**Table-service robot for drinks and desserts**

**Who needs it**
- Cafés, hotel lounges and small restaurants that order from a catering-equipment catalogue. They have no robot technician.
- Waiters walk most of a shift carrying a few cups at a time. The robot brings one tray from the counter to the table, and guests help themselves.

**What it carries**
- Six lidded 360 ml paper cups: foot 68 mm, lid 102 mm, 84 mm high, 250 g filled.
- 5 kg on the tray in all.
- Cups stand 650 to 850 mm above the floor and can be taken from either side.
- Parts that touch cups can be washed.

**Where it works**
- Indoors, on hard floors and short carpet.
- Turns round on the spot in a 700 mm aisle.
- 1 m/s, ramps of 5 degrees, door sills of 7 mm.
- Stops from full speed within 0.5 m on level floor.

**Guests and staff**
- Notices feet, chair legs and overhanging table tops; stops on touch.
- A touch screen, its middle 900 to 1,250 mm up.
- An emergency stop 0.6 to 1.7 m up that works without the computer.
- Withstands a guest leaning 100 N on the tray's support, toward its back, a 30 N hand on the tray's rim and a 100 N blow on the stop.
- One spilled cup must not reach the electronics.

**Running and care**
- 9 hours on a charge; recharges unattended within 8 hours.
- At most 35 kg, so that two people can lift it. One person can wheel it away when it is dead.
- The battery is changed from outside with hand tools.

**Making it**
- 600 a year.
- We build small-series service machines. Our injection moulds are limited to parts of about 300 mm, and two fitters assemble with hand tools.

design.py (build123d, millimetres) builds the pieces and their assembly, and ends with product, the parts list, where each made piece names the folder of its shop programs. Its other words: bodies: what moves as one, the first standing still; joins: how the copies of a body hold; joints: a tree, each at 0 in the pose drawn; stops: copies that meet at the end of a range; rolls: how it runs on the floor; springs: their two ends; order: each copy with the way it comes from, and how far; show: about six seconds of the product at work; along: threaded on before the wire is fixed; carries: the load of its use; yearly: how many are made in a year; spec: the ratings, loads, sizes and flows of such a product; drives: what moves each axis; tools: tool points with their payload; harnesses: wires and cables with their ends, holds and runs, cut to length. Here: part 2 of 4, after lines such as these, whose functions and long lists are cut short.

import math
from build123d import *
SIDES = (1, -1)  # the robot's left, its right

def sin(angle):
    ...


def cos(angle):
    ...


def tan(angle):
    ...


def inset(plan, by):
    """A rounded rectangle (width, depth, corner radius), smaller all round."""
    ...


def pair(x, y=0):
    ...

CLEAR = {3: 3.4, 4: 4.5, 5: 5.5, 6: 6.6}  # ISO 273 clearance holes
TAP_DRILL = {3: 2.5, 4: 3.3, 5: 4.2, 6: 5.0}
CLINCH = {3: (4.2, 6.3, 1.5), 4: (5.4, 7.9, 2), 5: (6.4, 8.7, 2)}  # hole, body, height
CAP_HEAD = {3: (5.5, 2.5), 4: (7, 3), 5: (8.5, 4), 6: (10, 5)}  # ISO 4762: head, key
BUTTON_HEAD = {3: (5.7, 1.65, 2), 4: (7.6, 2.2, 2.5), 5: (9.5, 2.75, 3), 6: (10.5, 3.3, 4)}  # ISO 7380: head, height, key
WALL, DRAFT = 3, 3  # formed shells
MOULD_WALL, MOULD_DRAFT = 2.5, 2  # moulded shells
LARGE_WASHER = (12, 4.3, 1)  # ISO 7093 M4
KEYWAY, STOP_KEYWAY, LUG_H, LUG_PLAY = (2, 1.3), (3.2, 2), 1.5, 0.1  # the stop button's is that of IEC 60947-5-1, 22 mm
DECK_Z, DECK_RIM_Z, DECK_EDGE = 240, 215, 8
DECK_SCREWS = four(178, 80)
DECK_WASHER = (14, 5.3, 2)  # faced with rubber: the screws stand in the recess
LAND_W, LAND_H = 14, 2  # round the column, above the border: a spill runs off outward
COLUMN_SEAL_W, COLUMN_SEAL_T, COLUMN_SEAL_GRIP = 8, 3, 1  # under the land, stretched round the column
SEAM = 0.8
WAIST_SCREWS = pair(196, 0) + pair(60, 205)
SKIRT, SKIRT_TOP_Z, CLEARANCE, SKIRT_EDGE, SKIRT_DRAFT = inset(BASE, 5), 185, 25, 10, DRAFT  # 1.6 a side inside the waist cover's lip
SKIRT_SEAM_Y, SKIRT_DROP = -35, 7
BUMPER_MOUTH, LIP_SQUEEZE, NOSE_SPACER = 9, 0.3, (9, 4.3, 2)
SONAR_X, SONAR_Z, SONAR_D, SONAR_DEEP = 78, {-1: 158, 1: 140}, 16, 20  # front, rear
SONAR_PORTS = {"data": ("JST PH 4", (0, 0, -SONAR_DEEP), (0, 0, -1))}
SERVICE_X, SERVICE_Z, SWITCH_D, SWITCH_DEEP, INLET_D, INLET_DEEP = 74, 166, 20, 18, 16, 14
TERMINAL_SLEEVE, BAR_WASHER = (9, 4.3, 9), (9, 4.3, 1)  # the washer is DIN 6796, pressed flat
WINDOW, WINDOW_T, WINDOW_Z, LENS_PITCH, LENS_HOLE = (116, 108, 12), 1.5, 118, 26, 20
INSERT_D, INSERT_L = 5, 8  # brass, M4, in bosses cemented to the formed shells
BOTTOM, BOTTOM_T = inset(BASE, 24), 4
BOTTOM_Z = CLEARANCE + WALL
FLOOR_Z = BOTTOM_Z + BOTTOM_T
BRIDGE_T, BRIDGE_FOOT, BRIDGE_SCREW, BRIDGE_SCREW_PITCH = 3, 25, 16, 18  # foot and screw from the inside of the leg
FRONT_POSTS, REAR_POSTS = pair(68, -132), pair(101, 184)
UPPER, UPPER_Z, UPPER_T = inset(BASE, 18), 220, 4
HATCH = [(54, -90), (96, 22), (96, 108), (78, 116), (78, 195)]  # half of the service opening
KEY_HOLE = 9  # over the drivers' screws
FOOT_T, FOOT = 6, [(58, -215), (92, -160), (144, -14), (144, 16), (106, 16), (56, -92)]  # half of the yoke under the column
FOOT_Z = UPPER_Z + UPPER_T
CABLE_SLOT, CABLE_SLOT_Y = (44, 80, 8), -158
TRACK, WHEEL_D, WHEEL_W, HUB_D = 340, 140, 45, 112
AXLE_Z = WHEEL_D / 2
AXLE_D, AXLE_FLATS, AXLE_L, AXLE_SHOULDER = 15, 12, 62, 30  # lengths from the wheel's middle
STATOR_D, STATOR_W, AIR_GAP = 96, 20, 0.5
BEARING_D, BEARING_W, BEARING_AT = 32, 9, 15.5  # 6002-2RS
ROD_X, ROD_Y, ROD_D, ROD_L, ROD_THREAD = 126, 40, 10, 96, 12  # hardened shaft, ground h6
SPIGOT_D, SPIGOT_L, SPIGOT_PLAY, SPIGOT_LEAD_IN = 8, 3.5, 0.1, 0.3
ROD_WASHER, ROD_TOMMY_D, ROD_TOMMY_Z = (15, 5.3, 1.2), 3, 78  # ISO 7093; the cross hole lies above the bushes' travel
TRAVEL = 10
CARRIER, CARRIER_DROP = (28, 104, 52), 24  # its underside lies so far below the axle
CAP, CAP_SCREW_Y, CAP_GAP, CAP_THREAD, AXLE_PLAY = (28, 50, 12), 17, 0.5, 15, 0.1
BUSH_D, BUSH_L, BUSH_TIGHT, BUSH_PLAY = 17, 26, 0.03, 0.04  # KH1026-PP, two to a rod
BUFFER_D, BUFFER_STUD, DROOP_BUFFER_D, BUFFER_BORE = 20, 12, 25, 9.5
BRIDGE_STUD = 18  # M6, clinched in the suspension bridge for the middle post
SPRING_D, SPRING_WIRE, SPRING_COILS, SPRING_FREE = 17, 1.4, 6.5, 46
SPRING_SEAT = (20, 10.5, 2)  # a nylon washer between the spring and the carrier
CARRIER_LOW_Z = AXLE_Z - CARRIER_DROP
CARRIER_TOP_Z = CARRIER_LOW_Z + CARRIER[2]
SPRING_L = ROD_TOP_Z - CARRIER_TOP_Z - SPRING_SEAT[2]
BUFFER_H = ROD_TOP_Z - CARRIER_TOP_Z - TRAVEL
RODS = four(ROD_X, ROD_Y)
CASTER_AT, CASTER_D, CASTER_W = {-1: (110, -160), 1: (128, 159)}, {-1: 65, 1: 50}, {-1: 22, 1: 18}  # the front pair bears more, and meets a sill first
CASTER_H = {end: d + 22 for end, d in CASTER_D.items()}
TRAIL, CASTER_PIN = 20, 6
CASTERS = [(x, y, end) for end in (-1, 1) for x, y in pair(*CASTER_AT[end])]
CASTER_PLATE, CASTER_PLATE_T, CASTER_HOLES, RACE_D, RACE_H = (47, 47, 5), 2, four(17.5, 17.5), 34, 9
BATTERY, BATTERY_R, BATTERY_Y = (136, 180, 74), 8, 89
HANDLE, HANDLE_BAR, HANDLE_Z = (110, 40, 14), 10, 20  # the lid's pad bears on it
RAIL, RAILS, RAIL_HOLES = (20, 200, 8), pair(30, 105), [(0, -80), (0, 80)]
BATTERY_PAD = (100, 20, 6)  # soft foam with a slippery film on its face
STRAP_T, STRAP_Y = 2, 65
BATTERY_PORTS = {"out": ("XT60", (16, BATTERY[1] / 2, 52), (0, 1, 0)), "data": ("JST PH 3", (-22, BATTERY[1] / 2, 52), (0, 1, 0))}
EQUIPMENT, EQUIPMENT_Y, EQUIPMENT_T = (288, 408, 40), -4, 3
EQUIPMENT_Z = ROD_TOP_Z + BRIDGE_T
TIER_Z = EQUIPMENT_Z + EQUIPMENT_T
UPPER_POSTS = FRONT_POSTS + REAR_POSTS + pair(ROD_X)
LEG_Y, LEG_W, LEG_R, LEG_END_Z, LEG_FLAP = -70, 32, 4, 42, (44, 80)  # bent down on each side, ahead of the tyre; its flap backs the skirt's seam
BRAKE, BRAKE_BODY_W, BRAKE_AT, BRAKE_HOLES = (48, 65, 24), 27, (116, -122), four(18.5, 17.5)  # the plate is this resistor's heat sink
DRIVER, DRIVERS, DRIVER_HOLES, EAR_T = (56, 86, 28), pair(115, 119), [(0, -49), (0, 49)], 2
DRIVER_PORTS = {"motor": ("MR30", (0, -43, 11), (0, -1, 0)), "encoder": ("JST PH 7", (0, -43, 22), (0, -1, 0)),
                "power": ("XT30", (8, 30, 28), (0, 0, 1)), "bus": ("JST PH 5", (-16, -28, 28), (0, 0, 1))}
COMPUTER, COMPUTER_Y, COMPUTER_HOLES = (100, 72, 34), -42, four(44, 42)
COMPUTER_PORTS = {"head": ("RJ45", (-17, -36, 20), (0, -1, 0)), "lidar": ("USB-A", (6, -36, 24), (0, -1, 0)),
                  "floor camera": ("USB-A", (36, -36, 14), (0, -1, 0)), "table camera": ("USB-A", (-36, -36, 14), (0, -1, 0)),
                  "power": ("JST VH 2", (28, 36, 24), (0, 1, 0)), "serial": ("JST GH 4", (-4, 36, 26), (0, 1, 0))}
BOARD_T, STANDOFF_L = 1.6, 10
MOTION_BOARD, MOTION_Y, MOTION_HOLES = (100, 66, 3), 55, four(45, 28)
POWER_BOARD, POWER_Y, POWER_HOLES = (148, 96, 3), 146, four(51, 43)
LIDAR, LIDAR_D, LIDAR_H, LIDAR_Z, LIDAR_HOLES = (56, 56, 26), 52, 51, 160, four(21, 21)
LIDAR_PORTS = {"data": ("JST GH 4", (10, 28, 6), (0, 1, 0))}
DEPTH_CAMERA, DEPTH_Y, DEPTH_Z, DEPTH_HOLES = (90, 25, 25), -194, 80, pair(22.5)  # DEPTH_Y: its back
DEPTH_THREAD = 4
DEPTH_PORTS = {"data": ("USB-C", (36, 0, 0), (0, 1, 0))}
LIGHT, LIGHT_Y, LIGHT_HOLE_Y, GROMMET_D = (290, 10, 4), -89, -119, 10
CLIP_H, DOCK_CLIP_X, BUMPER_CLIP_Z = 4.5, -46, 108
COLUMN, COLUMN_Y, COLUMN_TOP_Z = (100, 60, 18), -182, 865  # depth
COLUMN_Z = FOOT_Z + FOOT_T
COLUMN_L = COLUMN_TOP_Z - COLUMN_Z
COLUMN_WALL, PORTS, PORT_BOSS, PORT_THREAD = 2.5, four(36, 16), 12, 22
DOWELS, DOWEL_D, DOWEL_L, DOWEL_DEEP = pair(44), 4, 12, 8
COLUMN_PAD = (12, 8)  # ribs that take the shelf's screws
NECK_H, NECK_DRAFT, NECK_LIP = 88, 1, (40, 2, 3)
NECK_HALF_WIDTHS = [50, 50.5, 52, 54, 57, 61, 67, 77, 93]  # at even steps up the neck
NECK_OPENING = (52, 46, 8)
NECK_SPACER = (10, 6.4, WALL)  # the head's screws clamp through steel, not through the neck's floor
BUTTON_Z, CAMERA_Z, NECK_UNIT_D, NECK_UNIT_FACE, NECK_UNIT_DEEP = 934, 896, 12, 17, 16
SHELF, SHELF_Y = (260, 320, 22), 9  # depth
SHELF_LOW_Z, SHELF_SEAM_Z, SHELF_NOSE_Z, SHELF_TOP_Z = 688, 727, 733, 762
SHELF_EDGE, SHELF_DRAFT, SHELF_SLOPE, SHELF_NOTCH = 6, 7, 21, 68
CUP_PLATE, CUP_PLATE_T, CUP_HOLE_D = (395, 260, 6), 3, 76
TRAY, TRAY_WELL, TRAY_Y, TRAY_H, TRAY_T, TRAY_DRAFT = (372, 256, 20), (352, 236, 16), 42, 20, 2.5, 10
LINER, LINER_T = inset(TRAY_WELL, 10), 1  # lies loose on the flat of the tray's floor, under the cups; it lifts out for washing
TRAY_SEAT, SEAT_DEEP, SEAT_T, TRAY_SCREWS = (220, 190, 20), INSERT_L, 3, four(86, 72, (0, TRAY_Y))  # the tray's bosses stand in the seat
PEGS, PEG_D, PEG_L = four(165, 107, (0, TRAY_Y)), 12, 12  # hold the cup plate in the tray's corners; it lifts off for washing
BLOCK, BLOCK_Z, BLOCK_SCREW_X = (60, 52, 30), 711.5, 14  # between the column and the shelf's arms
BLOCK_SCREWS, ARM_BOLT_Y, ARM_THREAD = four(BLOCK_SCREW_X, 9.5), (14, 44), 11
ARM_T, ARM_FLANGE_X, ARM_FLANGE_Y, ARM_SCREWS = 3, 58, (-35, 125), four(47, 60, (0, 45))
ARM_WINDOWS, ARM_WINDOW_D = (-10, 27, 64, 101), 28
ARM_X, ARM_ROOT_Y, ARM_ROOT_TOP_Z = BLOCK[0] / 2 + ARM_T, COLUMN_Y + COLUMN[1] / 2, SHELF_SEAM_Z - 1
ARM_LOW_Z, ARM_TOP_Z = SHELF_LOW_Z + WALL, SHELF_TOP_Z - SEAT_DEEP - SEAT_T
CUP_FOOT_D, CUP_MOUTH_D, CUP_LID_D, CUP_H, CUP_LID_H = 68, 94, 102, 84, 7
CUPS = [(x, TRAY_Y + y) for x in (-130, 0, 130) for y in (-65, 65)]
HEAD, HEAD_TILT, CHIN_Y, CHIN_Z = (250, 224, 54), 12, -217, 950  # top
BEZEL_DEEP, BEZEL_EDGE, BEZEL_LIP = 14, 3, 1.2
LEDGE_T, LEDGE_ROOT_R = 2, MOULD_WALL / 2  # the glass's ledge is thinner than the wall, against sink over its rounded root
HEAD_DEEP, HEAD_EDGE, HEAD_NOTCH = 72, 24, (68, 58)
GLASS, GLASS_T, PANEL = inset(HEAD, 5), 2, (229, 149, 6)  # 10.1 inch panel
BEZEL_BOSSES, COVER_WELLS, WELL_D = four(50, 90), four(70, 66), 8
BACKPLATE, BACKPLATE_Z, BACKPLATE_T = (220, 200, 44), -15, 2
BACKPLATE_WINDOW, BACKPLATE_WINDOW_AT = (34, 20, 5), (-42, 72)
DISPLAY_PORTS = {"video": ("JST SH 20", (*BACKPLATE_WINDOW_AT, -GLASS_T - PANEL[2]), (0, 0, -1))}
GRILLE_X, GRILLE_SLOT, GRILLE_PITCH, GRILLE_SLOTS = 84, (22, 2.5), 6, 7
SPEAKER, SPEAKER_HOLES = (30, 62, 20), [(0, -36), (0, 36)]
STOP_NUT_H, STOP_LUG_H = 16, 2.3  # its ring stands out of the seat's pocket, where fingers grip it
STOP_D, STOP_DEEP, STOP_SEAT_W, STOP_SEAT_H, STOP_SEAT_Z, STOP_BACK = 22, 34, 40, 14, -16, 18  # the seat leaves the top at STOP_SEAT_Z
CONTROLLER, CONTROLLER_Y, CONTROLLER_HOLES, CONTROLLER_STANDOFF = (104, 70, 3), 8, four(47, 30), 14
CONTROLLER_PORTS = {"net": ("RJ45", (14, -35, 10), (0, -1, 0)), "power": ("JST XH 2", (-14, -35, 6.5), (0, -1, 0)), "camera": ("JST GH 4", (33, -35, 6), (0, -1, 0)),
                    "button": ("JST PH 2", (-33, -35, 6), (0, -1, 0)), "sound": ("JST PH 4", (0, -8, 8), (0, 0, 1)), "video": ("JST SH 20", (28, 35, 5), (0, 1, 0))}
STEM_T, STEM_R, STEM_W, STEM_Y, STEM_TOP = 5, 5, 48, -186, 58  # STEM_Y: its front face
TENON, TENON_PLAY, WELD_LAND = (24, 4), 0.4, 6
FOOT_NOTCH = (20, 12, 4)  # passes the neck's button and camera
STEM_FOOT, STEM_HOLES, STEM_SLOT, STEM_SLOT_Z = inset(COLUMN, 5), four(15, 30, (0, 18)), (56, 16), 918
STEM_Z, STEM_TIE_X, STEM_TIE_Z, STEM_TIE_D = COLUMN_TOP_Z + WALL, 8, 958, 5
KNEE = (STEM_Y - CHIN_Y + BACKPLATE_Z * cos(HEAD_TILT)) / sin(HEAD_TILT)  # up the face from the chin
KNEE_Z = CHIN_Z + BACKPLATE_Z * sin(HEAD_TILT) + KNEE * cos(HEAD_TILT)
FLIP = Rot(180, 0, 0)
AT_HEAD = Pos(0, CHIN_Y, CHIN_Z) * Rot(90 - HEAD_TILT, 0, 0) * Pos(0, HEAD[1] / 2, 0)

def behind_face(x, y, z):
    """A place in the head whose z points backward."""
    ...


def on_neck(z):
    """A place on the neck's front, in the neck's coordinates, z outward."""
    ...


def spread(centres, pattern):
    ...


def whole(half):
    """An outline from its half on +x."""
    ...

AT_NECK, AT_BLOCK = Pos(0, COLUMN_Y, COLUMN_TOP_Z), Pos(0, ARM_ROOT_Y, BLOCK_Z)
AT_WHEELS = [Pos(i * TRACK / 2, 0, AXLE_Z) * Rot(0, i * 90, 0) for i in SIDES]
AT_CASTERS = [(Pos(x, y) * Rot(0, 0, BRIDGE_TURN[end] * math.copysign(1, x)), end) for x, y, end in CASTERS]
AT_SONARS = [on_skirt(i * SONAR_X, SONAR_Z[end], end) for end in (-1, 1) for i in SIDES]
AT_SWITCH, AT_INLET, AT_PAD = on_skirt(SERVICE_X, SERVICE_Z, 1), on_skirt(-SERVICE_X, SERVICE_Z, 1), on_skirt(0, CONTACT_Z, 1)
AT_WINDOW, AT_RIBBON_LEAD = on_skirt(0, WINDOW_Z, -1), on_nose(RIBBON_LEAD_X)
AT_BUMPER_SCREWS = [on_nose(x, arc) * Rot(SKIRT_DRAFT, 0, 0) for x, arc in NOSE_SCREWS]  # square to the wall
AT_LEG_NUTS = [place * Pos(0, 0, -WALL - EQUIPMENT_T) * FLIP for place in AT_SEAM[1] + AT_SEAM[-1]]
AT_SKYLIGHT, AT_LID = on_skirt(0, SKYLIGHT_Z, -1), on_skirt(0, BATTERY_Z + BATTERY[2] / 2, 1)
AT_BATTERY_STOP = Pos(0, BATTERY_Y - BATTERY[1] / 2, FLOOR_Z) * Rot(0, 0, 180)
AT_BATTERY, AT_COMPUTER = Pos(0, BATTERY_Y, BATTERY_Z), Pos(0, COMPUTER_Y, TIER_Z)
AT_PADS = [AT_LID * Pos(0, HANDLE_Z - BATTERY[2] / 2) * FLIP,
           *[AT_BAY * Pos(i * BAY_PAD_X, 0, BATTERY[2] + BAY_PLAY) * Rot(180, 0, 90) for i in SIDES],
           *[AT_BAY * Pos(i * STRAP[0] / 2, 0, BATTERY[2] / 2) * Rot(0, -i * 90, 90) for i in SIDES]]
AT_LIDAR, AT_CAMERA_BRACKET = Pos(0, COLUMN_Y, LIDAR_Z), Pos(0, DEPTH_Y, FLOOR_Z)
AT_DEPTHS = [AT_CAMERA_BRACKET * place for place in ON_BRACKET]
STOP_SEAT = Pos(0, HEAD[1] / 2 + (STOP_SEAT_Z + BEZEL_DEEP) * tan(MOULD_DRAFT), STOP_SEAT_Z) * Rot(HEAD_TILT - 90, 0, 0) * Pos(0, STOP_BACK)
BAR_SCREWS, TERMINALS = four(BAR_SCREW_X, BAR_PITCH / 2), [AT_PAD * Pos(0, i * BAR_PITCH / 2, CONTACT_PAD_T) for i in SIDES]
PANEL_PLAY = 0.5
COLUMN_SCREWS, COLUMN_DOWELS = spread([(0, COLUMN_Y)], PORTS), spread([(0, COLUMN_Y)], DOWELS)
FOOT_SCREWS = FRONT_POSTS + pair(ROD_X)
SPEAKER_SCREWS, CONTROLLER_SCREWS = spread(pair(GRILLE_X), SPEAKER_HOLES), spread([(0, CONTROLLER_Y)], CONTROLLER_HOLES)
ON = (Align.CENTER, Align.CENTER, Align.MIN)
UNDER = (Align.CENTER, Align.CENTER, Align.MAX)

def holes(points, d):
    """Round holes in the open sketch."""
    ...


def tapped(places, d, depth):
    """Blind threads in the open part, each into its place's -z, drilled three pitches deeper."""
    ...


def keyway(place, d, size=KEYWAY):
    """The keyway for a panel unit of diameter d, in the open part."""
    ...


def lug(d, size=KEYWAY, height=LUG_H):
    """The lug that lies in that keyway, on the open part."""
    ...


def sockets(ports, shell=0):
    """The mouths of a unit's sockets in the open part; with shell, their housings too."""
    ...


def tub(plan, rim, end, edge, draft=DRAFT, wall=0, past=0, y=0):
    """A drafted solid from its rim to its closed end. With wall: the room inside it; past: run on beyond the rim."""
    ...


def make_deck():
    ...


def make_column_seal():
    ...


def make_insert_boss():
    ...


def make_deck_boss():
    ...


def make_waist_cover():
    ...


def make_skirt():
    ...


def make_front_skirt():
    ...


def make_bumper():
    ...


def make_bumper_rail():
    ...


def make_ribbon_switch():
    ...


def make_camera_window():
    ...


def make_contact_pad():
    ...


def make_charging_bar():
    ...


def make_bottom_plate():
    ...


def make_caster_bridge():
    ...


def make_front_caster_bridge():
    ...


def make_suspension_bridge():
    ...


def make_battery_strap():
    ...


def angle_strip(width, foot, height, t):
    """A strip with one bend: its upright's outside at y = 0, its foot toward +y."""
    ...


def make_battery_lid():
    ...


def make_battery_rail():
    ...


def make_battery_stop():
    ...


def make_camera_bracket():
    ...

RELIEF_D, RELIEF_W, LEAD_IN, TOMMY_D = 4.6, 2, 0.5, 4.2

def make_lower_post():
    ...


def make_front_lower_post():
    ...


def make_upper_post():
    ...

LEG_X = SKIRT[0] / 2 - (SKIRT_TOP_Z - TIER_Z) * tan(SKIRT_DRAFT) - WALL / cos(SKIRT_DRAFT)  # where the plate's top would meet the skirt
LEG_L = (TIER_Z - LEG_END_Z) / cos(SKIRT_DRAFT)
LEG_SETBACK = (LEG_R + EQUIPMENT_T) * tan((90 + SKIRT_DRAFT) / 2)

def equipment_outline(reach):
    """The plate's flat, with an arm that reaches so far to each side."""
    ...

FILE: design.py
def make_equipment_plate():
    t, root = EQUIPMENT_T, LEG_X - 2 * LEG_SETBACK
    knee, inner_knee = (LEG_X, TIER_Z), (LEG_X - t * tan((90 + SKIRT_DRAFT) / 2), EQUIPMENT_Z)
    toe = (LEG_X - LEG_L * sin(SKIRT_DRAFT), LEG_END_Z)
    with BuildPart() as plate:
        with BuildSketch(Plane.XZ.offset(-LEG_Y)) as leg:
            Polygon((root, EQUIPMENT_Z), inner_knee, (toe[0] - t * cos(SKIRT_DRAFT), toe[1] + t * sin(SKIRT_DRAFT)), toe, knee, (root, TIER_Z), align=None)
            for corner, r in ((inner_knee, LEG_R), (knee, LEG_R + t)):
                fillet(leg.vertices().sort_by_distance((*corner, 0))[0], r)
        extrude(amount=LEG_W / 2, both=True)
        with Locations(Pos(toe[0], SKIRT_SEAM_Y, toe[1]) * Rot(0, SKIRT_DRAFT, 0)):
            Box(t, *LEG_FLAP, align=(Align.MAX, Align.CENTER, Align.MIN))
        mirror(about=Plane.YZ)
        with Locations(*AT_LEG_NUTS):
            Hole(CLINCH[4][0] / 2, 2 * t)
        extrude(Pos(0, 0, EQUIPMENT_Z) * equipment_outline(root), amount=t)
    return plate.part


def make_upper_plate():
    with BuildPart() as plate:
        with BuildSketch():
            RectangleRounded(*UPPER)
            with Locations((0, CABLE_SLOT_Y)):
                RectangleRounded(*CABLE_SLOT, mode=Mode.SUBTRACT)
            holes(UPPER_POSTS, CLEAR[6])
            holes(COLUMN_SCREWS, CAP_HEAD[6][0] + 2)
            holes(spread(DRIVERS, DRIVER_HOLES), KEY_HOLE)
            holes(DECK_SCREWS, CLINCH[5][0])
            holes(WAIST_SCREWS, CLINCH[4][0])
        extrude(amount=UPPER_T)
        with BuildSketch() as hatch:
            Polygon(*whole(HATCH), align=None)
            fillet(hatch.vertices(), 10)
        extrude(amount=UPPER_T, mode=Mode.SUBTRACT)
    return plate.part


def make_column_foot():
    with BuildPart() as foot:
        with BuildSketch() as outline:
            Polygon(*whole(FOOT), align=None)
            fillet(outline.vertices(), 10)
            with Locations((0, CABLE_SLOT_Y)):
                RectangleRounded(*CABLE_SLOT, mode=Mode.SUBTRACT)
            holes(FOOT_SCREWS + COLUMN_SCREWS, CLEAR[6])
            holes(COLUMN_DOWELS, DOWEL_D)  # H7
        extrude(amount=FOOT_T)
    return foot.part


# ---- Suspension
def make_guide_rod():
    with BuildPart() as rod:
        Cylinder(ROD_D / 2, ROD_L, align=ON)
        chamfer(rod.edges().group_by(Axis.Z)[-1], LEAD_IN)
        Cylinder((SPIGOT_D - SPIGOT_PLAY) / 2, SPIGOT_L, align=UNDER)
        chamfer(rod.edges().group_by(Axis.Z)[0], SPIGOT_LEAD_IN)
        tapped([Pos(0, 0, -SPIGOT_L) * FLIP, Pos(0, 0, ROD_L)], 5, ROD_THREAD)
        with Locations(Pos(0, 0, ROD_TOMMY_Z) * Rot(90, 0, 0)):
            Hole(ROD_TOMMY_D / 2)  # for the bar that holds it against its screw
    return rod.part


def make_axle_carrier():
    """About the axle, whose flats lie between the slot's floor and the cap. It is fitted slot down."""
    with BuildPart() as carrier:
        with Locations((0, 0, CARRIER_DROP)):
            Box(*CARRIER, align=UNDER)
        with Locations((0, 0, AXLE_FLATS / 2 - CAP_GAP)):
            Box(CARRIER[0], CAP[1] + 1, CARRIER[2], align=ON, mode=Mode.SUBTRACT)
        with Locations((0, 0, -AXLE_FLATS / 2)):
            Box(CARRIER[0], AXLE_D + AXLE_PLAY, CARRIER[2], align=ON, mode=Mode.SUBTRACT)
        chamfer([e for e in carrier.edges().filter_by(Axis.X) if abs(e.center().Y) < AXLE_D and e.center().Z > 0], LEAD_IN)
        with Locations((0, ROD_Y), (0, -ROD_Y)):
            Hole(BUSH_D / 2)  # H7
        chamfer(carrier.edges().filter_by(GeomType.CIRCLE), LEAD_IN)
        tapped([Pos(0, i * CAP_SCREW_Y, AXLE_FLATS / 2 - CAP_GAP) for i in SIDES], 6, CAP_THREAD)
        Hole(3)  # M6, for the bump buffer
    return carrier.part


def make_axle_cap():
    with BuildPart() as cap:
        Box(*CAP, align=ON)
        with Locations((0, CAP_SCREW_Y), (0, -CAP_SCREW_Y)):
            Hole(CLEAR[6] / 2)
    return cap.part


def make_spring():
    with BuildPart() as spring:
        Cylinder(SPRING_D / 2, SPRING_L, align=ON)
        Hole(SPRING_D / 2 - SPRING_WIRE)
    return spring.part


def make_bush():
    with BuildPart() as bush:
        Cylinder((BUSH_D + BUSH_TIGHT) / 2, BUSH_L, align=UNDER)
        chamfer(bush.edges().filter_by(GeomType.CIRCLE), LEAD_IN)
        Hole((ROD_D + BUSH_PLAY) / 2)
    return bush.part


def make_bump_buffer():
    with BuildPart() as buffer:
        Cylinder(BUFFER_D / 2, BUFFER_H, align=ON)
        fillet(buffer.edges().group_by(Axis.Z)[-1], 2)
        Cylinder(3, BUFFER_STUD, align=UNDER)  # M6
    return buffer.part


# ---- Hub motor: z is the axle, outward
def make_motor_stator():
    with BuildPart() as stator:
        Cylinder(STATOR_D / 2, STATOR_W)
        with Locations(Pos(0, 0, 2), FLIP * Pos(0, 0, 2)):
            Cylinder(STATOR_D / 2 - 18, STATOR_W, align=ON, mode=Mode.SUBTRACT)
        Cylinder(AXLE_D / 2 + 2.5, 2 * BEARING_AT - BEARING_W)
        Cylinder(AXLE_D / 2, BEARING_AT + BEARING_W / 2, align=ON)
        Cylinder(AXLE_D / 2, AXLE_L, align=UNDER)
        chamfer(stator.edges().group_by(Axis.Z)[0], LEAD_IN)
        with Locations(*[(i * AXLE_FLATS, 0, -AXLE_SHOULDER) for i in SIDES]):
            Box(AXLE_FLATS, AXLE_D, AXLE_L, align=UNDER, mode=Mode.SUBTRACT)
    return stator.part


def make_motor_hub():
    with BuildPart() as hub:
        Cylinder(HUB_D / 2, WHEEL_W)
        chamfer(hub.edges().filter_by(GeomType.CIRCLE), 1)
        Cylinder(STATOR_D / 2 + AIR_GAP, WHEEL_W - 8, mode=Mode.SUBTRACT)
        with Locations(Pos(0, 0, BEARING_AT), Pos(0, 0, -BEARING_AT)):
            Cylinder(BEARING_D / 2 + 4, BEARING_W)
            Cylinder(BEARING_D / 2, BEARING_W, mode=Mode.SUBTRACT)
            Cylinder(BEARING_D / 2 - 3, BEARING_W + 1, mode=Mode.SUBTRACT)
        Cylinder(AXLE_D / 2 + 0.3, WHEEL_W, align=UNDER, mode=Mode.SUBTRACT)  # hair shield round the axle
    return hub.part


def make_ring(outside, bore, width):
    with BuildPart() as ring:
        Cylinder(outside / 2, width)
        Hole(bore / 2)
    return ring.part


def make_tyre():
    with BuildPart() as tyre:
        Cylinder(WHEEL_D / 2, WHEEL_W)
        fillet(tyre.edges().filter_by(GeomType.CIRCLE), 8)
        Hole(HUB_D / 2)
        with Locations((0, 0, 7), (0, 0, -7)):
            Torus(WHEEL_D / 2, 1.5, mode=Mode.SUBTRACT)
    return tyre.part


# ---- Caster: the origin is the middle of its mounting face
def make_caster_plate():
    with BuildPart() as plate:
        with BuildSketch():
            RectangleRounded(*CASTER_PLATE)
            holes(CASTER_HOLES, CLEAR[5])
        extrude(amount=-CASTER_PLATE_T)
        Cylinder(RACE_D / 2, RACE_H, align=UNDER)
        Cylinder(5, RACE_H + 8, align=UNDER)  # king pin
        with Locations((0, 0, -RACE_H - 6.1)):
            Cylinder(8, 2, align=UNDER)
    return plate.part


def make_caster_fork(end):
    axle, width = (TRAIL, CASTER_D[end] / 2 - CASTER_H[end]), CASTER_W[end]
    with BuildPart() as fork:
        with Locations((0, 0, -RACE_H)):
            Cylinder(RACE_D / 2, 6, align=UNDER)
            Hole(5.05)
        with BuildSketch(Plane.YZ.offset(width / 2 + 0.3), Plane.YZ.offset(-width / 2 - 2.3)):
            Polygon((-11, -RACE_H - 1), (-11, -RACE_H - 8), (axle[0] - 5, axle[1] - 4), (axle[0] + 6, axle[1] + 2), (11, -RACE_H - 1), align=None)
            with Locations(axle):
                Circle(6.5)
        extrude(amount=2)
        with Locations(Pos(0, *axle) * Rot(0, 90, 0)):
            Cylinder(CASTER_PIN / 2, width + 7)
    return fork.part


def make_caster_wheel(end):
    with BuildPart() as wheel:
        Cylinder(CASTER_D[end] / 2, CASTER_W[end])
        fillet(wheel.edges().filter_by(GeomType.CIRCLE), 5)
        Hole(CASTER_PIN / 2 + 0.05)
    return wheel.part


# ---- Bought electrics
def make_battery():
    with BuildPart() as battery:
        Box(*BATTERY, align=ON)
        fillet(battery.edges().filter_by(Axis.Y), BATTERY_R)
        chamfer(battery.edges().group_by(Axis.Y)[0], 3)
        with BuildSketch(Plane((0, BATTERY[1] / 2, HANDLE_Z))):
            loop = (HANDLE[0], 2 * HANDLE[1], HANDLE_BAR + 4)
            RectangleRounded(*loop)
            RectangleRounded(*inset(loop, HANDLE_BAR), mode=Mode.SUBTRACT)
        extrude(amount=HANDLE[2] / 2, both=True)
        sockets(BATTERY_PORTS)
    return battery.part


def finned_case(size, ears, ports, fins):
    """A unit's case with ears for M4 screws, its sockets, and cooling grooves (count, length) in its top."""
    with BuildPart() as case:
        with BuildSketch():
            RectangleRounded(size[0], size[1] + 24, 3)
            holes(ears, CLEAR[4])
        extrude(amount=EAR_T)
        Box(*size, align=ON)
        with Locations((0, 0, size[2])), GridLocations(7, 0, fins[0], 1):
            Box(4, fins[1], 4, align=UNDER, mode=Mode.SUBTRACT)
        sockets(ports)
    return case.part


def make_motor_driver():
    return finned_case(DRIVER, DRIVER_HOLES, DRIVER_PORTS, (7, 40))


def make_computer():
    return finned_case(COMPUTER, COMPUTER_HOLES, COMPUTER_PORTS, (13, 60))


def make_brake_resistor():
    with BuildPart() as resistor:
        Box(BRAKE_BODY_W, *BRAKE[1:], align=ON)
        with Locations((0, 0, BRAKE[2])), GridLocations(5, 0, 5, 1):
            Box(3, BRAKE[1], 3, align=UNDER, mode=Mode.SUBTRACT)
        with BuildSketch():
            Rectangle(*BRAKE[:2])
            holes(BRAKE_HOLES, CLEAR[4])
        extrude(amount=EAR_T)
    return resistor.part


def make_lidar():
    with BuildPart() as lidar:
        Cylinder(LIDAR_D / 2, LIDAR_H, align=ON)
        fillet(lidar.edges().group_by(Axis.Z)[-1], 4)
        with BuildSketch():
            RectangleRounded(*LIDAR[:2], 6)
        extrude(amount=LIDAR[2])
        tapped([Pos(x, y) * FLIP for x, y in LIDAR_HOLES], 3, 8)
        sockets(LIDAR_PORTS)
    return lidar.part


def make_depth_camera():
    with BuildPart() as camera:
        with BuildSketch(Plane.XZ):
            RectangleRounded(DEPTH_CAMERA[0], DEPTH_CAMERA[2], 6)
        extrude(amount=DEPTH_CAMERA[1])
        with Locations(Plane.XZ.offset(DEPTH_CAMERA[1]).location), GridLocations(LENS_PITCH, 0, 3, 1):
            Cylinder(4.5, 1, align=UNDER, mode=Mode.SUBTRACT)
        tapped([Pos(x, y) * Rot(-90, 0, 0) for x, y in DEPTH_HOLES], 3, DEPTH_THREAD)
        sockets(DEPTH_PORTS)
    return camera.part


def panel_unit(face_d, face_h, barrel_d, deep, eye_d, eye_h, keyed=False):
    """A round unit through a panel at z = 0; its eye stands proud of the face by eye_h, or lies in it."""
    with BuildPart() as unit:
        Cylinder(face_d / 2, face_h, align=ON)
        fillet(unit.edges().group_by(Axis.Z)[-1], face_h / 2)
        Cylinder(barrel_d / 2, deep, align=UNDER)
        if keyed:
            lug(barrel_d)
        with Locations((0, 0, face_h)):
            Cylinder(eye_d / 2, 2 * abs(eye_h), mode=Mode.ADD if eye_h > 0 else Mode.SUBTRACT)
    return unit.part


def make_sonar():
    with BuildPart() as sonar:
        add(panel_unit(21, 2.5, SONAR_D, SONAR_DEEP, 14, -0.6))
        sockets(SONAR_PORTS)
    return sonar.part


def make_charging_inlet():
    return panel_unit(20, 4, INLET_D, INLET_DEEP, 12, -7, keyed=True)


def make_pause_button():
    return panel_unit(NECK_UNIT_FACE, 1.5, NECK_UNIT_D, NECK_UNIT_DEEP, 12, 1.2)


def make_neck_camera():
    return panel_unit(NECK_UNIT_FACE, 1.5, NECK_UNIT_D, NECK_UNIT_DEEP, 8, -0.8, keyed=True)


def make_main_switch():
    with BuildPart() as switch:
        add(panel_unit(25, 2, SWITCH_D, SWITCH_DEEP, 17, 0.5, keyed=True))
        with Locations(Pos(0, 0, 2) * Rot(12, 0, 0)):
            Cylinder(7.5, 4.5)  # rocker
    return switch.part


def make_stop_button():
    with BuildPart() as button:
        with Locations((0, 0, 14)):
            Cylinder(19, 11, align=ON)
        fillet(button.edges().group_by(Axis.Z)[-1], 7)
        Cylinder(9, 14, align=ON)
        Cylinder(14.5, 7, align=ON)
        Cylinder(STOP_D / 2, STOP_DEEP, align=UNDER)  # IEC 60947-5-1 mounting, 22 mm
        lug(STOP_D, STOP_KEYWAY, STOP_LUG_H)
    return button.part


PANEL_NUT_H = {NECK_UNIT_D: 3, SONAR_D: 3, SWITCH_D: 4, STOP_D: STOP_NUT_H}


def make_panel_nut(d):
    with BuildPart() as nut:
        with BuildSketch():
            Circle(d / 2 + 3)
            with PolarLocations(d / 2 + 3.4, 8):
                Circle(1.2, mode=Mode.SUBTRACT)
            Circle(d / 2, mode=Mode.SUBTRACT)
        extrude(amount=PANEL_NUT_H[d])
    return nut.part


def make_light_strip():
    with BuildPart() as strip:
        Box(*LIGHT, align=UNDER)
        fillet(strip.edges().filter_by(Axis.X).group_by(Axis.Z)[0], 2)
    return strip.part


def make_grommet():
    with BuildPart() as grommet:
        Cylinder(GROMMET_D / 2, BOTTOM_T)
        with Locations(Pos(0, 0, BOTTOM_T / 2), FLIP * Pos(0, 0, BOTTOM_T / 2)):
            Cone(GROMMET_D / 2 + 0.8, GROMMET_D / 2, 1.5, align=ON)
        Hole(2)
    return grommet.part


def make_cable_clip():
    with BuildPart() as clip:
        Box(14, 14, 1.5, align=UNDER)
        with Locations(Pos(0, 0, -CLIP_H) * Rot(90, 0, 0)):
            Cylinder(3.5, 8)
            Cylinder(2.3, 8, mode=Mode.SUBTRACT)
    return clip.part


def make_battery_pad():
    with BuildPart() as pad:
        with BuildSketch():
            RectangleRounded(*BATTERY_PAD[:2], 5)
        extrude(amount=BATTERY_PAD[2])
    return pad.part


# ---- Column
def column_section():
    room = inset(COLUMN, COLUMN_WALL)
    with BuildSketch() as bore:
        RectangleRounded(*room)
        for x, y in PORTS:
            with Locations(Pos(x, y) * Rot(0, 0, math.degrees(math.atan2(math.copysign(1, y), math.copysign(1, x))))):
                Circle(PORT_BOSS / 2, mode=Mode.SUBTRACT)
                Rectangle(PORT_BOSS, 4, align=(Align.MIN, Align.CENTER), mode=Mode.SUBTRACT)
        with Locations(*pair(room[0] / 2)):
            SlotOverall(16, 9, mode=Mode.SUBTRACT)  # ribs for the dowels
        with Locations(*pair(BLOCK_SCREW_X, COLUMN[1] / 2)):
            RectangleRounded(COLUMN_PAD[0], 2 * COLUMN_PAD[1], 2, mode=Mode.SUBTRACT)
    with BuildSketch() as section:
        RectangleRounded(*COLUMN)
        add(bore.sketch, mode=Mode.SUBTRACT)
        holes(PORTS, TAP_DRILL[6])
    return section.sketch


def make_column():
    with BuildPart() as column:
        extrude(column_section(), amount=COLUMN_L)
        with Locations(*[place for x, y in PORTS for place in (Pos(x, y) * FLIP, Pos(x, y, COLUMN_L))]):
            Cylinder(3, PORT_THREAD, align=UNDER, mode=Mode.SUBTRACT)  # M6
        with Locations(*DOWELS):
            Cylinder(DOWEL_D / 2 + 0.05, DOWEL_DEEP, align=ON, mode=Mode.SUBTRACT)
        with Locations(*[Pos(x, COLUMN[1] / 2, BLOCK_Z + z - COLUMN_Z) * Rot(90, 0, 0) for x, z in BLOCK_SCREWS]):
            Cylinder(2.5, COLUMN_PAD[1] + 1, align=ON, mode=Mode.SUBTRACT)  # M5
    return column.part


def neck_form(wall=0):
    """The flare from the column's section up to the head. With wall: the room inside, above the floor."""
    widths, step = NECK_HALF_WIDTHS, NECK_H / (len(NECK_HALF_WIDTHS) - 1)
    with BuildPart() as form:
        for k, half in enumerate(widths):
            low, high = max(k - 1, 0), min(k + 1, len(widths) - 1)
            slope = (widths[high] - widths[low]) / ((high - low) * step)
            with BuildSketch(Plane.XY.offset(k * step)):
                RectangleRounded(2 * (half - wall * math.hypot(1, slope)), COLUMN[1] + 2 * (k * step * tan(NECK_DRAFT) - wall), COLUMN[2] - wall)
        loft()
        if wall:
            split(bisect_by=Plane.XY.offset(WALL))
            fillet(form.edges().group_by(Axis.Z)[0], 1)
    return form.part


def chin_form():
    """The head's side view, half a seam larger, run right across: the neck ends on it. In the neck's coordinates."""
    chin = -HEAD[1] / 2 - SEAM / 2
    back = -HEAD_DEEP - BEZEL_LIP - SEAM / 2  # room to draw the cover off the bezel's lip
    with BuildPart() as form:
        with BuildSketch(Plane(AT_NECK.inverse() * AT_HEAD * Plane.YZ.location)) as side:
            Polygon((chin, 10), (chin, -BEZEL_DEEP), (chin - (back + BEZEL_DEEP) * tan(MOULD_DRAFT), back), (0, back), (0, 10), align=None)
            fillet(side.vertices().sort_by_distance((chin, back, 0))[0], HEAD_EDGE + SEAM / 2)
        extrude(amount=HEAD[0] / 2, both=True)
    return form.part


def neck_lips():
    """Two lips under the floor that locate the neck in the column's bore."""
    with BuildPart() as lips:
        with BuildSketch(Plane.XY.rotated((180, 0, 0))):
            with Locations((0, COLUMN[1] / 2 - COLUMN_WALL - 0.2 - NECK_LIP[1] / 2)):
                Rectangle(*NECK_LIP[:2])
            with Locations((0, -COLUMN[1] / 2 + COLUMN_WALL + 0.2 + NECK_LIP[1] / 2)):
                Rectangle(2 * BLOCK_SCREW_X - COLUMN_PAD[0] - 0.4, NECK_LIP[1])
        extrude(amount=NECK_LIP[2], taper=5)
    return lips.part


def neck_floor_holes():
    with BuildSketch() as openings:
        RectangleRounded(*NECK_OPENING)
        with Locations(*PORTS):
            Circle(NECK_SPACER[0] / 2 + 0.2)
    return openings.sketch


NECK_HOLE = NECK_UNIT_D + 0.2


def make_neck():
    with BuildPart() as neck:
        add(neck_form())
        add(chin_form(), mode=Mode.SUBTRACT)
        add(neck_form(WALL), mode=Mode.SUBTRACT)
        add(neck_lips())
        extrude(neck_floor_holes(), amount=WALL + 1, mode=Mode.SUBTRACT)
        with Locations(on_neck(BUTTON_Z), on_neck(CAMERA_Z)):
            Cylinder(NECK_HOLE / 2, 4 * WALL, mode=Mode.SUBTRACT)
        keyway(on_neck(CAMERA_Z), NECK_UNIT_D)
    return neck.part


# ---- Shelf and tray
def make_shelf_block():
    """Its origin is the middle of the face that lies on the column."""
    with BuildPart() as block:
        with BuildSketch(Plane.XZ):
            Rectangle(BLOCK[0], BLOCK[2])
            holes(BLOCK_SCREWS, CLEAR[5])
        extrude(amount=-BLOCK[1])
        tapped([Pos(i * BLOCK[0] / 2, y) * Rot(0, i * 90, 0) for i in SIDES for y in ARM_BOLT_Y], 6, ARM_THREAD)
    return block.part


def make_left_shelf_arm():
    """A channel whose cheek runs forward to the shelf block; in the product's coordinates."""
    t, inner = ARM_T, ARM_X - ARM_T
    with BuildPart() as arm:
        with BuildSketch(Plane.YZ.offset(inner)):
            Polygon(*arm_cheek(), align=None)
            for points, d in ARM_HOLES:
                holes(points, d)
        extrude(amount=t)
        length, middle = ARM_FLANGE_Y[1] - ARM_FLANGE_Y[0], sum(ARM_FLANGE_Y) / 2
        with Locations(Pos(inner, middle, ARM_LOW_Z) * Rot(0, 0, -90), Pos(inner, middle, ARM_TOP_Z) * FLIP * Rot(0, 0, -90)):
            add(angle_strip(length, ARM_FLANGE_X - inner, 3 * t, t))
        with Locations(*[(x, y, BLOCK_Z) for x, y in ARM_SCREWS[:2]]):
            Hole(CLINCH[4][0] / 2)
    return arm.part


ARM_HOLES = [([(y, (ARM_LOW_Z + ARM_TOP_Z) / 2) for y in ARM_WINDOWS], ARM_WINDOW_D), ([(ARM_ROOT_Y + y, BLOCK_Z) for y in ARM_BOLT_Y], CLEAR[6])]


def arm_cheek():
    """The flat of the cheek between its two bends, as (y, z)."""
    front, low, high = ARM_ROOT_Y + 1, ARM_LOW_Z + 2 * ARM_T, ARM_TOP_Z - 2 * ARM_T
    return [(front, low), (ARM_FLANGE_Y[1], low), (ARM_FLANGE_Y[1], high), (ARM_FLANGE_Y[0] - 30, high), (front + 10, ARM_ROOT_TOP_Z), (front, ARM_ROOT_TOP_Z)]


def make_right_shelf_arm():
    with BuildPart() as arm:
        mirror(make_left_shelf_arm(), about=Plane.YZ)
    return arm.part


def shelf_top_form(wall=0, past=0):
    slope = Plane((0, SHELF_Y - SHELF[1] / 2, SHELF_NOSE_Z), z_dir=(0, -sin(SHELF_SLOPE), cos(SHELF_SLOPE)))
    with BuildPart() as form:
        add(tub(SHELF, SHELF_SEAM_Z, SHELF_TOP_Z, 0, wall=wall, past=past, y=SHELF_Y))
        split(bisect_by=slope.offset(-wall), keep=Keep.BOTTOM)
        fillet(form.edges().group_by(Axis.Z)[-1].sort_by(Axis.Y)[0], 30 - wall)
        upward = [e for f in form.faces() if f.normal_at().Z > 0.5 for e in f.edges()]
        fillet([e for e in upward if upward.count(e) == 1], SHELF_EDGE - wall)
        add(tub(TRAY_SEAT, SHELF_TOP_Z, SHELF_TOP_Z - SEAT_DEEP, 2, 45, -SEAT_T if wall else 0, 1, TRAY_Y), mode=Mode.SUBTRACT)
    return form.part


def make_shelf_top():
    with BuildPart() as shell:
        add(shelf_top_form())
        add(shelf_top_form(WALL, 1), mode=Mode.SUBTRACT)
        with Locations(*[(x, y, SHELF_TOP_Z) for x, y in ARM_SCREWS + TRAY_SCREWS]):
            Hole(CLEAR[4] / 2)
    return shell.part


def shelf_pan_form(wall=0, past=0):
    return tub(SHELF, SHELF_SEAM_Z - SEAM, SHELF_LOW_Z, SHELF_EDGE, SHELF_DRAFT, wall, past, SHELF_Y)


SHELF_NOTCH_Z = BLOCK_Z - BLOCK[2] / 2 - 1


def make_shelf_pan():
    with BuildPart() as shell:
        add(shelf_pan_form())
        add(shelf_pan_form(WALL, 1), mode=Mode.SUBTRACT)
        with Locations((0, ARM_ROOT_Y, SHELF_NOTCH_Z)):
            Box(SHELF_NOTCH, 30, 40, align=ON, mode=Mode.SUBTRACT)
        with Locations(*[(x, y, SHELF_LOW_Z) for x, y in ARM_SCREWS]):
            Hole(CLEAR[4] / 2)
    return shell.part


def tray_form(wall=0, margin=0):
    """All that lies above the tray's underside; with wall, above its top."""
    with BuildPart() as form:
        add(tub(TRAY_WELL, TRAY_H, 0, 6, TRAY_DRAFT, wall, 1))
        with BuildSketch(Plane.XY.offset(TRAY_H - TRAY_T + wall)):
            RectangleRounded(*inset(TRAY, -margin))
        extrude(amount=10)
        flange = form.faces().filter_by(Plane.XY).sort_by(Axis.Z)[1]
        fillet(flange.inner_wires()[0].edges(), 2 + wall)
    return form.part


def make_tray():
    with BuildPart() as tray:
        add(tray_form())
        add(tray_form(TRAY_T, 1), mode=Mode.SUBTRACT)
    return tray.part


def make_tray_liner():
    with BuildPart() as liner:
        with BuildSketch():
            RectangleRounded(*LINER)
        extrude(amount=LINER_T)
    return liner.part


def make_cup_plate():
    with BuildPart() as plate:
        with BuildSketch():
            RectangleRounded(*CUP_PLATE)
            holes([(x, y - TRAY_Y) for x, y in CUPS], CUP_HOLE_D)
        extrude(amount=CUP_PLATE_T)
    return plate.part


PEG_TIP_D = PEG_D - 2 * PEG_L * tan(TRAY_DRAFT)


def make_plate_peg():
    with BuildPart() as peg:
        Cone(PEG_D / 2, PEG_TIP_D / 2, PEG_L, align=ON)
    return peg.part


def make_cup():
    with BuildPart() as cup:
        with Locations((0, 0, CUP_H)):
            Cylinder(CUP_LID_D / 2, CUP_LID_H, align=UNDER)
            fillet(cup.edges().group_by(Axis.Z)[-1], 2.5)
            Cylinder(CUP_MOUTH_D / 2 - 3, 3, align=UNDER, mode=Mode.SUBTRACT)
        Cone(CUP_FOOT_D / 2, CUP_MOUTH_D / 2, CUP_H - CUP_LID_H, align=ON)
    return cup.part


# ---- Head
STEM_LEG = STEM_TOP + HEAD[1] / 2 - KNEE  # from the knee to the top

def make_head_foot():
    """A plate with a mortise for the stem, open at the rear where the cables rise."""
    y = STEM_Y - COLUMN_Y
    with BuildPart() as foot:
        with BuildSketch():
            RectangleRounded(*STEM_FOOT)
            with Locations((0, y + STEM_T + WELD_LAND)):
                RectangleRounded(STEM_W, COLUMN[1], 5, align=(Align.CENTER, Align.MIN), mode=Mode.SUBTRACT)
            with Locations((0, y + STEM_T / 2)):
                Rectangle(TENON[0] + TENON_PLAY, STEM_T + TENON_PLAY, mode=Mode.SUBTRACT)
            with Locations((0, -STEM_FOOT[1] / 2)):
                RectangleRounded(FOOT_NOTCH[0], 2 * FOOT_NOTCH[1], FOOT_NOTCH[2], mode=Mode.SUBTRACT)
            holes(PORTS, CLEAR[6])
        extrude(amount=STEM_T)
    return foot.part


def make_head_stem():
    """Its origin is on the column's axis, under the foot."""
    t, y, knee = STEM_T, STEM_Y - COLUMN_Y, KNEE_Z - STEM_Z
    top = (y + STEM_LEG * sin(HEAD_TILT), knee + STEM_LEG * cos(HEAD_TILT))
    inner_knee = (y + t, knee - t * tan(HEAD_TILT / 2))
    with BuildPart() as bracket:
        with BuildSketch(Plane.YZ) as profile:
            Polygon((y, t), (y + t, t), inner_knee, (top[0] + t * cos(HEAD_TILT), top[1] - t * sin(HEAD_TILT)), top, (y, knee), align=None)
            for corner, r in ((inner_knee, STEM_R), ((y, knee), STEM_R + t)):
                fillet(profile.vertices().sort_by_distance((*corner, 0))[0], r)
        extrude(amount=STEM_W / 2, both=True)
        with Locations((0, y + t / 2, t)):
            Box(TENON[0], t, TENON[1], align=UNDER)
        with BuildSketch(Plane.XZ):
            with Locations((0, STEM_SLOT_Z - STEM_Z)):
                SlotOverall(*STEM_SLOT, rotation=90)
            with Locations(*pair(STEM_TIE_X, STEM_TIE_Z - STEM_Z)):
                Circle(STEM_TIE_D / 2)
        extrude(amount=COLUMN[1] / 2, both=True, mode=Mode.SUBTRACT)
        with Locations(*[Pos(0, -COLUMN_Y, -STEM_Z) * behind_face(u, v, BACKPLATE_Z) for u, v in STEM_HOLES]):
            Cylinder(CLEAR[4] / 2, 3 * t, mode=Mode.SUBTRACT)
    return bracket.part


def bezel_form():
    """The bezel's outside, with the seat of the glass."""
    with BuildPart() as form:
        add(tub(HEAD, -BEZEL_DEEP, 0, BEZEL_EDGE, MOULD_DRAFT))
        add(tub(inset(GLASS, -0.4), 0, -GLASS_T, 0, MOULD_DRAFT, past=1), mode=Mode.SUBTRACT)
    return form.part


LEDGE_Z = -GLASS_T - LEDGE_T
PANEL_WINDOW = (PANEL[0] + 1, PANEL[1] + 1, 1.5)


def make_bezel():
    boss_end = BACKPLATE_Z + BACKPLATE_T
    with BuildPart() as bezel:
        add(bezel_form())
        add(tub(inset(HEAD, 1.4), -BEZEL_DEEP, -BEZEL_DEEP - BEZEL_LIP, 0, MOULD_DRAFT))
        add(tub(inset(HEAD, MOULD_WALL + 0.1), -BEZEL_DEEP, LEDGE_Z, LEDGE_ROOT_R, MOULD_DRAFT, past=BEZEL_LIP + 1), mode=Mode.SUBTRACT)
        with BuildSketch():
            RectangleRounded(*PANEL_WINDOW)
        extrude(amount=LEDGE_Z, mode=Mode.SUBTRACT)
        with Locations(*[(x, y, boss_end) for x, y in BEZEL_BOSSES]):
            Cone(3, 3.2, LEDGE_Z - boss_end, align=ON)
            Cone(1.2, 1.1, LEDGE_Z - boss_end, align=ON, mode=Mode.SUBTRACT)
    return bezel.part


def head_wells(wall=0):
    """The four screw wells from the back of the cover down to the backplate."""
    floor = BACKPLATE_Z - MOULD_WALL + wall
    with BuildPart() as wells:
        with Locations(*[(x, y, floor) for x, y in COVER_WELLS]):
            Cone(WELL_D / 2 + 0.8 * wall + 1, WELL_D / 2 + 0.8 * wall, HEAD_DEEP + floor - wall / 2, align=UNDER)
    return wells.part


def stop_seat(wall=0):
    """The level seat of the stop button, round behind and run on forward. With wall: the room under it."""
    plan = (STOP_SEAT_W, 3 * STOP_SEAT_W, STOP_SEAT_W / 2 - 1)
    return STOP_SEAT * tub(plan, -STOP_SEAT_H, 0, 3, wall=wall, past=wall, y=-STOP_SEAT_W)


def head_cover_form(wall=0, past=0):
    with BuildPart() as form:
        add(stop_seat(wall))
        split(bisect_by=Plane.XY.offset(-BEZEL_DEEP - 1), keep=Keep.BOTTOM)
        add(tub(HEAD, -BEZEL_DEEP, -HEAD_DEEP, HEAD_EDGE, MOULD_DRAFT, wall, past))
    return form.part


def head_notch(past=0):
    """The way for the stem and the cables through the cover's chin. Its flanks lean 3 degrees."""
    return tub((HEAD_NOTCH[0], 40, 4), -BEZEL_DEEP, -HEAD_NOTCH[1], 0, past=past, y=-HEAD[1] / 2)


STOP_HOLE = STOP_D + PANEL_PLAY


def make_head_cover():
    with BuildPart() as cover:
        add(head_cover_form())
        add(head_cover_form(MOULD_WALL, 1), mode=Mode.SUBTRACT)
        add(tub(inset(HEAD, 1.2), -BEZEL_DEEP, -BEZEL_DEEP - BEZEL_LIP - 0.3, 0, MOULD_DRAFT, past=1), mode=Mode.SUBTRACT)
        add(head_wells(MOULD_WALL))
        fillet([e for e in cover.edges(Select.LAST) if e.bounding_box().max.Z < 2 * MOULD_WALL - HEAD_DEEP], 0.8)
        add(head_wells(), mode=Mode.SUBTRACT)
        with Locations(*COVER_WELLS):
            Hole(CLEAR[3] / 2)
        add(head_notch(1), mode=Mode.SUBTRACT)
        with Locations(STOP_SEAT):
            Hole(STOP_HOLE / 2, 2 * MOULD_WALL)
        keyway(STOP_SEAT, STOP_D, STOP_KEYWAY)
        with BuildSketch(Plane.XY.offset(-HEAD_DEEP)):
            with Locations(*pair(GRILLE_X)), GridLocations(0, GRILLE_PITCH, 1, GRILLE_SLOTS):
                SlotOverall(*GRILLE_SLOT)
        extrude(amount=MOULD_WALL, mode=Mode.SUBTRACT)
    return cover.part


def make_display_carrier():
    with BuildPart() as plate:
        with BuildSketch():
            RectangleRounded(*BACKPLATE)
            with Locations(BACKPLATE_WINDOW_AT):
                RectangleRounded(*BACKPLATE_WINDOW, mode=Mode.SUBTRACT)
            holes(BEZEL_BOSSES, CLEAR[3])
            holes(STEM_HOLES, CLINCH[4][0])
            holes(COVER_WELLS + SPEAKER_SCREWS + CONTROLLER_SCREWS, CLINCH[3][0])
        extrude(amount=BACKPLATE_T)
    return plate.part


def make_touch_display():
    with BuildPart() as display:
        with BuildSketch():
            RectangleRounded(*GLASS)
        extrude(amount=-GLASS_T)
        with BuildSketch(Plane.XY.offset(-GLASS_T)):
            RectangleRounded(*PANEL[:2], 1.5)
        extrude(amount=-PANEL[2])
        sockets(DISPLAY_PORTS)
    return display.part


def make_display_controller():
    with BuildPart() as controller:
        with BuildSketch():
            RectangleRounded(*CONTROLLER)
            holes(CONTROLLER_HOLES, 3.2)
        extrude(amount=BOARD_T)
        with Locations((-10, 14)):
            Box(30, 26, 4, align=ON)  # processor and its heat sink
            with GridLocations(4, 0, 8, 1):
                Box(2, 26, 10, align=ON)
        sockets(CONTROLLER_PORTS, shell=2.2)
    return controller.part


def make_speaker():
    with BuildPart() as speaker:
        with BuildSketch():
            SlotOverall(SPEAKER[1] + 20, 10, rotation=90)
            holes(SPEAKER_HOLES, CLEAR[3])
        extrude(amount=EAR_T)
        with BuildSketch():
            RectangleRounded(*SPEAKER[:2], 4)
        extrude(amount=SPEAKER[2])
        with BuildSketch(Plane.XY.offset(SPEAKER[2])):
            SlotOverall(42, 22, rotation=90)
        extrude(amount=-1.5, mode=Mode.SUBTRACT)
    return speaker.part


# ---- Boards
def bare_board(plan, screws):
    with BuildPart() as board:
        with BuildSketch():
            RectangleRounded(*plan)
            holes(screws, 3.2)
        extrude(amount=BOARD_T)
    return board.part


def make_power_board():
    return bare_board(POWER_BOARD, POWER_HOLES)


def make_motion_board():
    return bare_board(MOTION_BOARD, MOTION_HOLES)


# ---- Fasteners
def socket_screw(d, length, head_d, head_h, key, edge):
    with BuildPart() as screw:
        Cylinder(head_d / 2, head_h, align=ON)
        fillet(screw.edges().group_by(Axis.Z)[-1], edge)
        Cylinder(d / 2, length, align=UNDER)
        with BuildSketch(Plane.XY.offset(head_h)):
            RegularPolygon(key / 2, 6, major_radius=False)
        extrude(amount=-0.55 * head_h, mode=Mode.SUBTRACT)
    return screw.part


def make_cap_screw(d, length):
    return socket_screw(d, length, CAP_HEAD[d][0], d, CAP_HEAD[d][1], d / 10)


def make_button_screw(d, length):
    return socket_screw(d, length, *BUTTON_HEAD[d], 0.8 * BUTTON_HEAD[d][1])


def make_tapping_screw():
    with BuildPart() as screw:
        Cylinder(2.75, 2.4, align=ON)
        fillet(screw.edges().group_by(Axis.Z)[-1], 1)
        Cylinder(1.45, 9.5, align=UNDER)
    return screw.part


def make_washer(outside, bore, thickness):
    with BuildPart() as washer:
        Cylinder(outside / 2, thickness, align=ON)
        Hole(bore / 2)
    return washer.part


def make_clinch_nut(d):
    shank, body, height = CLINCH[d]
    with BuildPart() as nut:
        Cylinder(body / 2, height, align=ON)
        Cylinder(shank / 2, 0.9, align=UNDER)
        Hole(d / 2)
    return nut.part


def make_standoff(length):
    with BuildPart() as standoff:
        Cylinder(CLINCH[3][0] / 2, length, align=ON)
        Hole(1.5)
    return standoff.part


def make_insert():
    with BuildPart() as insert:
        Cylinder(INSERT_D / 2, INSERT_L, align=UNDER)
        Hole(2)
    return insert.part


def make_stud():
    with BuildPart() as stud:
        Cylinder(3, BRIDGE_STUD, align=ON)
        chamfer(stud.edges().group_by(Axis.Z)[-1], 0.6)
    return stud.part


def make_dowel():
    with BuildPart() as dowel:
        Cylinder(DOWEL_D / 2, DOWEL_L, align=ON)
        chamfer(dowel.edges().filter_by(GeomType.CIRCLE), 0.4)
    return dowel.part


DROOP_BUFFER_H = CARRIER_LOW_Z - TRAVEL - FLOOR_Z
INNER_RING_D = 20.4

if __name__ == "__main__":
    caster_bridge, caster_plate, caster_fork, caster_wheel = make_caster_bridge(), make_caster_plate(), make_caster_fork(1), make_caster_wheel(1)
    front_bridge, front_plate, front_fork, front_wheel = make_front_caster_bridge(), make_caster_plate(), make_caster_fork(-1), make_caster_wheel(-1)
    suspension_bridge, rod, carrier, cap, spring, bush = make_suspension_bridge(), make_guide_rod(), make_axle_carrier(), make_axle_cap(), make_spring(), make_bush()
    droop_buffer, bump_buffer = make_ring(DROOP_BUFFER_D, BUFFER_BORE, DROOP_BUFFER_H), make_bump_buffer()
    spring_seat, large_washer, nose_spacer, battery_pad = make_washer(*SPRING_SEAT), make_washer(*LARGE_WASHER), make_washer(*NOSE_SPACER), make_battery_pad()
    deck_washer = make_washer(*DECK_WASHER)
    neck_spacer, bar_washer, terminal_sleeve, rod_washer = make_ring(*NECK_SPACER), make_ring(*BAR_WASHER), make_ring(*TERMINAL_SLEEVE), make_ring(*ROD_WASHER)
    front_post, rail, depth_camera, insert_boss, insert, stud = make_front_lower_post(), make_battery_rail(), make_depth_camera(), make_insert_boss(), make_insert(), make_stud()
    stator, hub, tyre = make_motor_stator(), make_motor_hub(), make_tyre()
    inner_ring, outer_ring = make_ring(INNER_RING_D, AXLE_D, BEARING_W), make_ring(BEARING_D, INNER_RING_D + 0.1, BEARING_W)
    lower_post, upper_post, deck_boss, driver, sonar, bar = make_lower_post(), make_upper_post(), make_deck_boss(), make_motor_driver(), make_sonar(), make_charging_bar()
    speaker, peg, cup, dowel, tapping_screw = make_speaker(), make_plate_peg(), make_cup(), make_dowel(), make_tapping_screw()
    clip, board_standoff, head_standoff = make_cable_clip(), make_standoff(STANDOFF_L), make_standoff(CONTROLLER_STANDOFF)
    clinch = {d: make_clinch_nut(d) for d in CLINCH}
    panel_nut = {d: make_panel_nut(d) for d in PANEL_NUT_H}
    cap_screw = {size: make_cap_screw(*size) for size in ((3, 5), (3, 8), (4, 8), (4, 10), (5, 60), (6, 25))}
    button_screw = {size: make_button_screw(*size) for size in ((4, 6), (4, 8), (4, 10), (4, 12), (4, 16), (5, 8), (5, 12), (5, 25), (6, 12), (6, 16), (6, 20))}

    assembly = Compound(children=[
        Pos(0, 0, BOTTOM_Z) * make_bottom_plate(),  # Bottom plate-1
        Location() * make_skirt(),  # Skirt-1
        Location() * make_front_skirt(),  # Front skirt-1
        Location() * make_waist_cover(),  # Waist cover-1
        Location() * make_deck(),  # Deck-1
        *[Pos(x, y, FOOT_Z) * deck_boss for x, y in DECK_SCREWS],  # Deck boss
        Pos(0, COLUMN_Y, DECK_Z + LAND_H - WALL - COLUMN_SEAL_T) * make_column_seal(),  # Column seal-1
        Location() * make_bumper(),  # Bumper-1
        Location() * make_bumper_rail(),  # Bumper rail-1
        *[place * nose_spacer for place in AT_BUMPER_SCREWS],  # Nose spacer
        Location() * make_ribbon_switch(),  # Ribbon switch-1
        AT_WINDOW * make_camera_window(),  # Camera window-1
        AT_PAD * make_contact_pad(),  # Contact pad-1
        *[place * bar for place in TERMINALS],  # Charging bar
        *[place * Pos(0, 0, -TERMINAL_SLEEVE[2] / 2) * terminal_sleeve for place in TERMINALS],  # Terminal sleeve
        *[place * sonar for place in AT_SONARS],  # Sonar
        AT_SWITCH * make_main_switch(),  # Main switch-1
        AT_INLET * make_charging_inlet(),  # Charging inlet-1
        Pos(0, LIGHT_Y, BOTTOM_Z) * make_light_strip(),  # Light strip-1
        Pos(0, LIGHT_HOLE_Y, BOTTOM_Z + BOTTOM_T / 2) * make_grommet(),  # Grommet-1

        *[place * Pos(0, 0, FLOOR_Z) * front_bridge for place, end in AT_CASTERS[:2]],  # Front caster bridge
        *[place * Pos(0, 0, CASTER_H[end]) * front_plate for place, end in AT_CASTERS[:2]],  # Front caster plate
        *[Pos(x, y, CASTER_H[end]) * front_fork for x, y, end in CASTERS[:2]],  # Front caster fork
        *[Pos(x, y + TRAIL, CASTER_D[end] / 2) * Rot(0, 90, 0) * front_wheel for x, y, end in CASTERS[:2]],  # Front caster wheel
        *[place * Pos(0, 0, FLOOR_Z) * caster_bridge for place, end in AT_CASTERS[2:]],  # Caster bridge
        *[place * Pos(0, 0, CASTER_H[end]) * caster_plate for place, end in AT_CASTERS[2:]],  # Caster plate
        *[Pos(x, y, CASTER_H[end]) * caster_fork for x, y, end in CASTERS[2:]],  # Caster fork
        *[Pos(x, y + TRAIL, CASTER_D[end] / 2) * Rot(0, 90, 0) * caster_wheel for x, y, end in CASTERS[2:]],  # Caster wheel

        *[Pos(x, y, FLOOR_Z) * Rot(0, 0, 90) * suspension_bridge for x, y in pair(ROD_X)],  # Suspension bridge
        *[Pos(x, y, FLOOR_Z) * rod for x, y in RODS],  # Guide rod
        *[Pos(x, y, AXLE_Z) * FLIP * carrier for x, y in pair(ROD_X)],  # Axle carrier
        *[Pos(x, y, AXLE_Z - AXLE_FLATS / 2) * FLIP * cap for x, y in pair(ROD_X)],  # Axle cap
        *[place * bush for x, y in RODS for place in (Pos(x, y, CARRIER_TOP_Z), Pos(x, y, CARRIER_LOW_Z) * FLIP)],  # Bush
        *[Pos(x, y, CARRIER_TOP_Z) * spring_seat for x, y in RODS],  # Seat washer
        *[Pos(x, y, CARRIER_TOP_Z + SPRING_SEAT[2]) * spring for x, y in RODS],  # Spring
        *[Pos(x, y, FLOOR_Z + DROOP_BUFFER_H / 2) * droop_buffer for x, y in RODS],  # Droop buffer
        *[Pos(x, y, CARRIER_TOP_Z) * bump_buffer for x, y in pair(ROD_X)],  # Bump buffer
        *[place * stator for place in AT_WHEELS],  # Motor stator
        *[place * hub for place in AT_WHEELS],  # Motor hub
        *[place * tyre for place in AT_WHEELS],  # Tyre
        *[place * Pos(0, 0, i * BEARING_AT) * inner_ring for place in AT_WHEELS for i in SIDES],  # Bearing inner ring
        *[place * Pos(0, 0, i * BEARING_AT) * outer_ring for place in AT_WHEELS for i in SIDES],  # Bearing outer ring

        AT_LID * make_battery_lid(),  # Battery lid-1
        AT_BATTERY * make_battery(),  # Battery-1
        *[place * battery_pad for place in AT_PADS],  # Battery pad
        Pos(0, STRAP_Y, FLOOR_Z) * make_battery_strap(),  # Battery strap-1
        *[Pos(x, y, FLOOR_Z) * rail for x, y in RAILS],  # Battery rail
        AT_BATTERY_STOP * make_battery_stop(),  # Battery stop-1
        AT_CAMERA_BRACKET * make_camera_bracket(),  # Camera bracket-1
        *[place * depth_camera for place in AT_DEPTHS],  # Depth camera
        *[Pos(x, y, CASTER_H[-1] + BRIDGE_T) * front_post for x, y in FRONT_POSTS],  # Front lower post
        *[Pos(x, y, CASTER_H[1] + BRIDGE_T) * lower_post for x, y in REAR_POSTS],  # Lower post
        Location() * make_equipment_plate(),  # Equipment plate-1
